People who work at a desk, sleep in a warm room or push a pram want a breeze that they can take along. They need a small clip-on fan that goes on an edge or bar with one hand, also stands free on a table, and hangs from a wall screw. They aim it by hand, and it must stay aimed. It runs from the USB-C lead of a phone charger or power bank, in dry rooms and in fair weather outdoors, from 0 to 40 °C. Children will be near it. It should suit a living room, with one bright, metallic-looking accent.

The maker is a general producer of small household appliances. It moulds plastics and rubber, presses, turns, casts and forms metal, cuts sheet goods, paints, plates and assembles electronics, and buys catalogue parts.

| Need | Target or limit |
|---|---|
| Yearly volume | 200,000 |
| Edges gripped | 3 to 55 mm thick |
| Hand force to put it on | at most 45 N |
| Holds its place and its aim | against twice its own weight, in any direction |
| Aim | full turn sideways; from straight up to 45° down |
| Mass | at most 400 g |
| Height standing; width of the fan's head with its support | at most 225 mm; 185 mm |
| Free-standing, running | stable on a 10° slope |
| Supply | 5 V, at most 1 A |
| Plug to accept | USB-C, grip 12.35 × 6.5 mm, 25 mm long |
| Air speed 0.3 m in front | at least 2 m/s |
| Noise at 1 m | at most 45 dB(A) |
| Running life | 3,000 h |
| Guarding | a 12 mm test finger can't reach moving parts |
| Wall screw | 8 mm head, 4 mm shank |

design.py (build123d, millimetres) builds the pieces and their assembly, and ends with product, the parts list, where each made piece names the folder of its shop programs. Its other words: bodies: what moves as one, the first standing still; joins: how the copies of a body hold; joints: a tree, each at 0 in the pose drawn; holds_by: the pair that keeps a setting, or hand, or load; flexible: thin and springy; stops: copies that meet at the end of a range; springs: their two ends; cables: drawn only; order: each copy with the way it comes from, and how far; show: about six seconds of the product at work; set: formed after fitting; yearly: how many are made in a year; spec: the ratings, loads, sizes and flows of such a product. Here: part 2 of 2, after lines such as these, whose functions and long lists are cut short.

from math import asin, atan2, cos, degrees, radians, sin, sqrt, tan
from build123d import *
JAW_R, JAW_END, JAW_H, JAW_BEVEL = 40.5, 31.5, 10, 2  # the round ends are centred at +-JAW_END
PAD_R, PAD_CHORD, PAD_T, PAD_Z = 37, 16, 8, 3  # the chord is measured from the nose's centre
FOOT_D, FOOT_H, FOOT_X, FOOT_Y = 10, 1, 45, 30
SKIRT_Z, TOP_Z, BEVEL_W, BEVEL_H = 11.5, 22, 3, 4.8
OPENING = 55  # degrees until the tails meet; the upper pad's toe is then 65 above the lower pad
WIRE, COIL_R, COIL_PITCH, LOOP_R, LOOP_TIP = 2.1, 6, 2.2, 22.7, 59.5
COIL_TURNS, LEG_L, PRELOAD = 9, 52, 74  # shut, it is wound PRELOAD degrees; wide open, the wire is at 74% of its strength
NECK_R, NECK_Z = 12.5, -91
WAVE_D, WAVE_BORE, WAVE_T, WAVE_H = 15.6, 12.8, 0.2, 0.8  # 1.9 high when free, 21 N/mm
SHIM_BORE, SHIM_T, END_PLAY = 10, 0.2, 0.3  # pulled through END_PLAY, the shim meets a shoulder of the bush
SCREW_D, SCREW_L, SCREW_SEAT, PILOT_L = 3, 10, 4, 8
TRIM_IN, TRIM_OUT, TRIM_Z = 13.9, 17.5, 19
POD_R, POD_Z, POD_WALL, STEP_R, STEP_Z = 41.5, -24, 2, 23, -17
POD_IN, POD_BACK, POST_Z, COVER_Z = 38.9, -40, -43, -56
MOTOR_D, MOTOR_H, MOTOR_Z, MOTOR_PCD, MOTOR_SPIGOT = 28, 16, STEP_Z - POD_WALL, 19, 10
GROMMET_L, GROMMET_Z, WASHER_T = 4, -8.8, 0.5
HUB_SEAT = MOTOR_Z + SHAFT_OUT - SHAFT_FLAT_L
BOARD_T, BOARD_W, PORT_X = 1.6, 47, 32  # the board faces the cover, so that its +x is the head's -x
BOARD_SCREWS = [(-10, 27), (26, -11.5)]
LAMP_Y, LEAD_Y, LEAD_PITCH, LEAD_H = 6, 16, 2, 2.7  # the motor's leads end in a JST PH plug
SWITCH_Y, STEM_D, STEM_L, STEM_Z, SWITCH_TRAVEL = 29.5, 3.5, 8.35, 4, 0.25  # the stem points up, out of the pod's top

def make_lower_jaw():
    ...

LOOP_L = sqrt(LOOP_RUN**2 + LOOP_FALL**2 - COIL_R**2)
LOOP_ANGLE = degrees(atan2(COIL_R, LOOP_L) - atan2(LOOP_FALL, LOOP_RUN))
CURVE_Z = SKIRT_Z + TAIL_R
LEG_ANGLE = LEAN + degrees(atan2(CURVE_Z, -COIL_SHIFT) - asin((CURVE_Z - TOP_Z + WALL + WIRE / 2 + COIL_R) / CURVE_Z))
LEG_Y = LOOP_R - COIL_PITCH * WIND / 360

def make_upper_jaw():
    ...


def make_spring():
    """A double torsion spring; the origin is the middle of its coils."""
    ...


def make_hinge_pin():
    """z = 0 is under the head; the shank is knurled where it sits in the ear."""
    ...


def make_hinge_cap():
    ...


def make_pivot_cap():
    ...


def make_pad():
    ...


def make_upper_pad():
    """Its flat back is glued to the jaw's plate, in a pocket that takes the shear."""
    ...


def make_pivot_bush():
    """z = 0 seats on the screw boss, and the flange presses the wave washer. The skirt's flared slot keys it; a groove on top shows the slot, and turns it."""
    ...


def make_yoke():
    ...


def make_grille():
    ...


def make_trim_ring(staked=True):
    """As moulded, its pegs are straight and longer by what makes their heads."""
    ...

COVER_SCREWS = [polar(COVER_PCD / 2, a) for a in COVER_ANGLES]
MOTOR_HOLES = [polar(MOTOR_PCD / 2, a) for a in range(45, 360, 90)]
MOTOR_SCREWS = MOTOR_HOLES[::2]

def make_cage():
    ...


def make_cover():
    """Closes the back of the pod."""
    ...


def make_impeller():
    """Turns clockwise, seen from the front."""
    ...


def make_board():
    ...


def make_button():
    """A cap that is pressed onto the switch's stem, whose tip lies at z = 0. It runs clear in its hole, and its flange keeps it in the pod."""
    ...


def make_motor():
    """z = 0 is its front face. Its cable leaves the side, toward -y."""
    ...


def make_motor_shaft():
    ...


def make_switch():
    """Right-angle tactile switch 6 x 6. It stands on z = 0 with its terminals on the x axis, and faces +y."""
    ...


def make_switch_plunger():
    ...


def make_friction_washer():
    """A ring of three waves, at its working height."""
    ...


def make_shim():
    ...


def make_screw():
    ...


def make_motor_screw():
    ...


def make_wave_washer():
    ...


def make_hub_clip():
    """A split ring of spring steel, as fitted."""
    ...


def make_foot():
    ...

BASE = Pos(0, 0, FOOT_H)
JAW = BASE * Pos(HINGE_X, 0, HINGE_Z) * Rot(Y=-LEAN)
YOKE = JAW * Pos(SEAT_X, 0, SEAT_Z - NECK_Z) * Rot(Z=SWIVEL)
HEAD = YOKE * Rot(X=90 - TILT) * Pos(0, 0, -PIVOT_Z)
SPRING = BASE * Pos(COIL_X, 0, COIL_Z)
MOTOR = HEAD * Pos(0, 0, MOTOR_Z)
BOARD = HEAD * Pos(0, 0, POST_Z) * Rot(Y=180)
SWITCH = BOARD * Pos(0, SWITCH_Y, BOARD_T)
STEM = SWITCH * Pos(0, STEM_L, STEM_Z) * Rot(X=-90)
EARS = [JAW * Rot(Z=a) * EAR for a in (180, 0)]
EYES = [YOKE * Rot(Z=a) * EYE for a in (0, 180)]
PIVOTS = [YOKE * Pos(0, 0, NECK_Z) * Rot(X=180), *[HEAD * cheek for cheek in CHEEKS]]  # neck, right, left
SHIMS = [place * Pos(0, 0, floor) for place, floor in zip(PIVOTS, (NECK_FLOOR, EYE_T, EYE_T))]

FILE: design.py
if __name__ == "__main__":
    foot, hinge_cap, pivot_cap = make_foot(), make_hinge_cap(), make_pivot_cap()
    bush, shim, friction_washer = make_pivot_bush(), make_shim(), make_friction_washer()
    screw, motor_screw, wave_washer = make_screw(), make_motor_screw(), make_wave_washer()
    assembly = Compound(children=[
        BASE * make_lower_jaw(),  # Lower jaw-1
        *[BASE * place * foot for place in GridLocations(2 * FOOT_X, 2 * FOOT_Y, 2, 2)],  # Foot
        BASE * Pos(-JAW_END, 0, PAD_Z) * make_pad(),  # Pad-1
        JAW * make_upper_pad(),  # Upper pad-1
        JAW * make_upper_jaw(),  # Upper jaw-1
        SPRING * make_spring(),  # Spring-1
        EARS[0] * make_hinge_pin(),  # Hinge pin-1
        *[place * hinge_cap for place in EARS],  # Hinge cap
        YOKE * make_yoke(),  # Yoke-1
        *[place * shim for place in SHIMS],  # Shim
        *[place * Pos(0, 0, SHIM_T) * friction_washer for place in (*SHIMS, SHIMS[0] * Pos(0, 0, WAVE_T))],  # Friction washer
        *[place * bush for place in PIVOTS],  # Pivot bush
        *[place * Pos(0, 0, SCREW_SEAT) * screw for place in PIVOTS],  # Screw
        *[place * pivot_cap for place in EYES],  # Pivot cap
        HEAD * make_cage(),  # Cage-1
        HEAD * make_grille(),  # Grille-1
        HEAD * Pos(0, 0, TRIM_Z) * make_trim_ring(),  # Trim ring-1
        HEAD * make_impeller(),  # Impeller-1
        HEAD * Pos(0, 0, HUB_SEAT + 0.3) * make_hub_clip(),  # Hub clip-1
        MOTOR * make_motor(),  # Motor-1
        MOTOR * make_motor_shaft(),  # Motor shaft-1
        *[MOTOR * Pos(x, y, POD_WALL) * wave_washer for x, y in MOTOR_SCREWS],  # Wave washer
        *[MOTOR * Pos(x, y, POD_WALL + WASHER_T) * motor_screw for x, y in MOTOR_SCREWS],  # Motor screw
        BOARD * make_board(),  # Board-1
        *[BOARD * Pos(x, y, BOARD_T) * screw for x, y in BOARD_SCREWS],  # Screw
        SWITCH * make_switch(),  # Switch-1
        STEM * make_switch_plunger(),  # Switch plunger-1
        STEM * make_button(),  # Button-1
        HEAD * make_cover(),  # Cover-1
        *[BOARD * Pos(-x, y, POD_WALL) * screw for x, y in COVER_SCREWS],  # Screw
    ])


def at(place, *point):
    return list((place * Pos(*point)).position)


def way(place, *direction):
    return list((place * Pos(*direction)).position - place.position)


def copies(name, *numbers):
    return [f"{name}-{n}" for n in numbers]


def put(names, place, direction, travel):
    return {"put": names, "from": way(place, *direction), "travel": travel}


def pivot_steps(k, *washers):
    """Washers and shim are threaded on bush k, and go in with it."""
    rings = [*copies("Friction washer", *washers), f"Shim-{k}"]
    return [{"group": f"bush {k}", "steps": [{"put": [f"Pivot bush-{k}"]}, *[put([ring], PIVOTS[k - 1], DOWN, 10) for ring in rings]]},
            *[put([name], PIVOTS[k - 1], UP, 20) for name in (f"@bush {k}", f"Screw-{k}")]]


def lead(side, colour):  # the motor's grommet, and the plug that is crimped to the cores, aren't drawn
    """One core of the motor's cable. It loops round the board's edge, with slack to plug it in."""
    mouth = BOARD * Pos(PORT_X - BOARD_W, LEAD_Y + side * LEAD_PITCH, BOARD_T + LEAD_H)
    return {"d": 1.1, "finish": f"{colour} plastic", "through": [
        ["head", at(MOTOR, -side * 1.15, -MOTOR_D / 2, GROMMET_Z), way(MOTOR, 0, -1, 0)],
        ["head", at(MOTOR, -side * 1.15, -MOTOR_D / 2 - GROMMET_L, GROMMET_Z), way(MOTOR, 0, -1, 0)],
        ["head", at(MOTOR, 9, -25 - side * 1.2, -MOTOR_H), way(MOTOR, 1, 0, 0)],
        ["head", at(HEAD, 27 + side * 1.2, 4, POST_Z), way(HEAD, 0, 1, 0)],
        ["head", at(mouth, 0, 0, 0), way(mouth, 1, 0, 0)]]}


UP, DOWN = (0, 0, 1), (0, 0, -1)
GREEN = "#9dbdb8 plastic"
MOTOR_UNIT = "fan motor 5 V 3 W, brushless, 28 x 16, shaft 3 mm"
SWITCH_UNIT = "tactile switch 6 x 6, right angle, stem 8.35, through-hole, 1.6 N"

product = {
    "name": "Clip-on USB fan",
    "yearly": 200000,
    "pieces": {
        **{name: {"folder": name.lower().replace(" ", "_"), "material": "ABS", "finish": GREEN}
           for name in ("Lower jaw", "Upper jaw", "Hinge cap", "Yoke", "Pivot cap", "Cage", "Grille", "Cover", "Button")},
        "Trim ring": {"folder": "trim_ring", "material": "ABS", "finish": "copper", "set": True},
        "Impeller": {"folder": "impeller", "material": "ABS", "finish": "#6b6156 plastic"},
        "Pivot bush": {"folder": "pivot_bush", "material": "acetal (POM)", "finish": "white plastic"},
        "Pad": {"folder": "pad", "material": "rubber EPDM", "finish": "black rubber"},
        "Upper pad": {"folder": "upper_pad", "material": "rubber EPDM", "finish": "black rubber"},
        "Spring": {"folder": "spring", "material": "spring steel", "finish": "nickel", "flexible": True},
        "Hinge pin": {"folder": "hinge_pin", "material": "cold-heading steel C10C", "finish": "zinc steel"},
        "Board": {"folder": "board", "material": "FR4", "finish": "green"},
        "Motor": {"bought": MOTOR_UNIT, "material": "aluminium and copper", "finish": "aluminium", "grams": 34,
                  "threads": [{"male": False, "d": 2.5, "pitch": 0.45, "from": [x, y, 0], "to": [x, y, -4]} for x, y in MOTOR_HOLES]},
        "Motor shaft": {"bought": MOTOR_UNIT, "material": "steel", "finish": "steel", "grams": 1.4},
        "Switch": {"bought": SWITCH_UNIT, "material": "pa6", "finish": "black plastic", "grams": 0.5},
        "Switch plunger": {"bought": SWITCH_UNIT, "material": "pom", "finish": "grey plastic", "grams": 0.09},
        "Screw": {"bought": "thread-forming screw for plastics 3 x 10, cross pan head, flat end", "material": "steel", "finish": "zinc steel", "grams": 0.6,
                  "threads": [{"male": True, "d": SCREW_D, "pitch": -1.34, "from": [0, 0, 0], "to": [0, 0, -SCREW_L]}]},
        "Motor screw": {"bought": "ISO7045 M2.5x6"},  # tightened dry, to 0.12 N m, which the ABS bears for good
        "Wave washer": {"bought": "DIN137 M2.5"},
        "Friction washer": {"bought": "wave spring washer for bearing 625, 15.6 x 12.8 x 0.2, 20 N", "material": "spring steel", "finish": "bright steel", "grams": 0.1, "flexible": True},
        "Shim": {"bought": "shim ring 10 x 16 x 0.2, steel, DIN 988", "material": "steel strip, cold rolled", "finish": "steel", "grams": 0.2},
        "Hub clip": {"bought": "spring compression ring for a slit hub, 6.2 x 4 x 0.5", "material": "spring steel", "finish": "blackened steel", "grams": 0.3},
        "Foot": {"bought": "FOOT 10x1"},
    },
    "bodies": {
        "base": ["Lower jaw-1"],
        "jaw": ["Upper jaw-1", "Upper pad-1", "Hinge pin-1", *copies("Hinge cap", 1, 2), "Shim-1", *copies("Friction washer", 1, 4)],
        "yoke": ["Yoke-1", "Pivot bush-1", "Screw-1", *copies("Pivot cap", 1, 2), *copies("Shim", 2, 3), *copies("Friction washer", 2, 3)],
        "head": ["Cage-1", "Grille-1", "Trim ring-1", "Motor-1", "Board-1", "Switch-1", "Cover-1", *copies("Motor screw", 1, 2),
                 *copies("Wave washer", 1, 2), *copies("Pivot bush", 2, 3), *copies("Screw", *range(2, 8))],
        "rotor": ["Motor shaft-1", "Impeller-1", "Hub clip-1"],
        "button": ["Switch plunger-1", "Button-1"],
    },
    "joins": [
        *[[foot, "Lower jaw-1", "glue"] for foot in copies("Foot", 1, 2, 3, 4)],
        ["Pad-1", "Lower jaw-1", "glue"], ["Upper pad-1", "Upper jaw-1", "glue"],
        ["Hinge pin-1", "Upper jaw-1", "press"],
        *[[name, "Upper jaw-1", "snap"] for name in copies("Hinge cap", 1, 2)],
        *[[name, "Yoke-1", "snap"] for name in copies("Pivot cap", 1, 2)],
        ["Grille-1", "Cage-1", "snap"], ["Trim ring-1", "Grille-1", "stake"],
        ["Impeller-1", "Motor shaft-1", "press"], ["Switch-1", "Board-1", "solder"], ["Button-1", "Switch plunger-1", "press"],
        ["Hub clip-1", "Impeller-1", "press"],  # it springs on, and goes on squeezing the slit hub as the plastic creeps
    ],
    "joints": [
        {"name": "clamp", "type": "hinge", "on": "base", "moves": "jaw", "at": at(JAW, 0, 0, 0), "axis": [0, 1, 0], "range": [0, OPENING]},
        {"name": "swivel", "type": "hinge", "on": "jaw", "moves": "yoke", "at": at(YOKE, 0, 0, NECK_Z), "axis": way(YOKE, *UP), "holds_by": ["Friction washer-4", "Pivot bush-1"]},
        {"name": "tilt", "type": "hinge", "on": "yoke", "moves": "head", "at": at(YOKE, 0, 0, 0), "axis": way(YOKE, 1, 0, 0), "holds_by": ["Friction washer-2", "Pivot bush-2"]},
        {"name": "spin", "type": "hinge", "on": "head", "moves": "rotor", "at": at(MOTOR, 0, 0, 0), "axis": way(HEAD, *DOWN)},
        {"name": "press", "type": "slide", "on": "head", "moves": "button", "at": at(STEM, 0, 0, 0), "axis": way(STEM, *DOWN), "range": [0, SWITCH_TRAVEL]},
    ],
    "stops": [
        {"joint": "clamp", "at": 0, "between": ["Upper pad-1", "Pad-1"]},
        {"joint": "clamp", "at": OPENING, "between": ["Upper jaw-1", "Lower jaw-1"]},
        {"joint": "press", "at": SWITCH_TRAVEL, "between": ["Switch plunger-1", "Switch-1"]},
    ],
    "springs": [{"copy": "Spring-1", "from": ["base", at(SPRING * Rot(Y=-LOOP_ANGLE), LOOP_L, 0, -COIL_R)], "to": ["jaw", at(SPRING * Rot(Y=-LEG_ANGLE), LEG_L, LEG_Y, COIL_R)]}],
    "cables": [lead(1, "red"), lead(0, "blue"), lead(-1, "black")],  # plus, speed, minus
    "order": [
        {"put": ["Lower jaw-1"]},
        put(copies("Foot", 1, 2, 3, 4), BASE, DOWN, 10),
        put(["Pad-1"], BASE, UP, 20),
        put(["Spring-1"], BASE, UP, 40),
        {"group": "stand", "steps": [{"put": ["Upper jaw-1"]}, put(["Upper pad-1"], JAW, DOWN, 20), put(["Yoke-1"], JAW, UP, 30), *pivot_steps(1, 4, 1)]},
        put(["@stand"], JAW, UP, 60),  # a fixture holds it down against the spring until the pin is in
        put(["Hinge pin-1"], EARS[0], UP, 80),
        *[put([f"Hinge cap-{k + 1}"], EARS[k], UP, 15) for k in (0, 1)],
        {"group": "head", "steps": [
            {"put": ["Cage-1"]},
            put(["Motor-1", "Motor shaft-1"], HEAD, DOWN, 45),
            *[put(copies(name, 1, 2), HEAD, UP, 45) for name in ("Wave washer", "Motor screw")],
            {"group": "board", "steps": [{"put": ["Board-1"]}, put(["Switch-1", "Switch plunger-1"], BOARD, UP, 10), put(["Button-1"], STEM, UP, 15)]},
            put(["@board"], HEAD, DOWN, 20),  # the motor is plugged in
            put(copies("Screw", 4, 5), HEAD, DOWN, 20),
            put(["Cover-1"], HEAD, DOWN, 25),
            put(copies("Screw", 6, 7), HEAD, DOWN, 25),
            {"group": "impeller", "steps": [{"put": ["Impeller-1"]}, put(["Hub clip-1"], HEAD, DOWN, 10)]},
            put(["@impeller"], HEAD, UP, 45),
            {"group": "grille", "steps": [{"put": ["Grille-1"]}, put(["Trim ring-1"], HEAD, UP, 15)]},
            put(["@grille"], HEAD, UP, 25)]},
        put(["@head"], YOKE, UP, 110),  # a nest holds it in line with the eyes
        *pivot_steps(2, 2), *pivot_steps(3, 3),
        *[put([f"Pivot cap-{k}"], PIVOTS[k], UP, 15) for k in (1, 2)],
    ],
    "show": [
        {"move": {"clamp": 40}, "seconds": 0.9}, {"move": {"clamp": 0}, "seconds": 0.7},
        {"move": {"press": SWITCH_TRAVEL}, "seconds": 0.2}, {"move": {"press": 0}, "light": True, "seconds": 0.2},
        {"move": {"spin": 1440, "tilt": 25}, "seconds": 1.3, "steady": True},
        {"move": {"spin": 2880, "swivel": 45}, "seconds": 1.3, "steady": True},
        {"move": {"spin": 4320, "swivel": 0, "tilt": 0}, "seconds": 1.4, "steady": True},
    ],
    "spec": {"volts": 5, "watts": 3,
             "loads": [{"on": "Upper jaw-1", "newtons": 60, "way": way(JAW, *DOWN), "at": at(JAW * Pos(0, 0, CURVE_Z) * Rot(Y=-35), 0, 0, TOP_Z - CURVE_Z)}]},  # a thumb on the tail
}
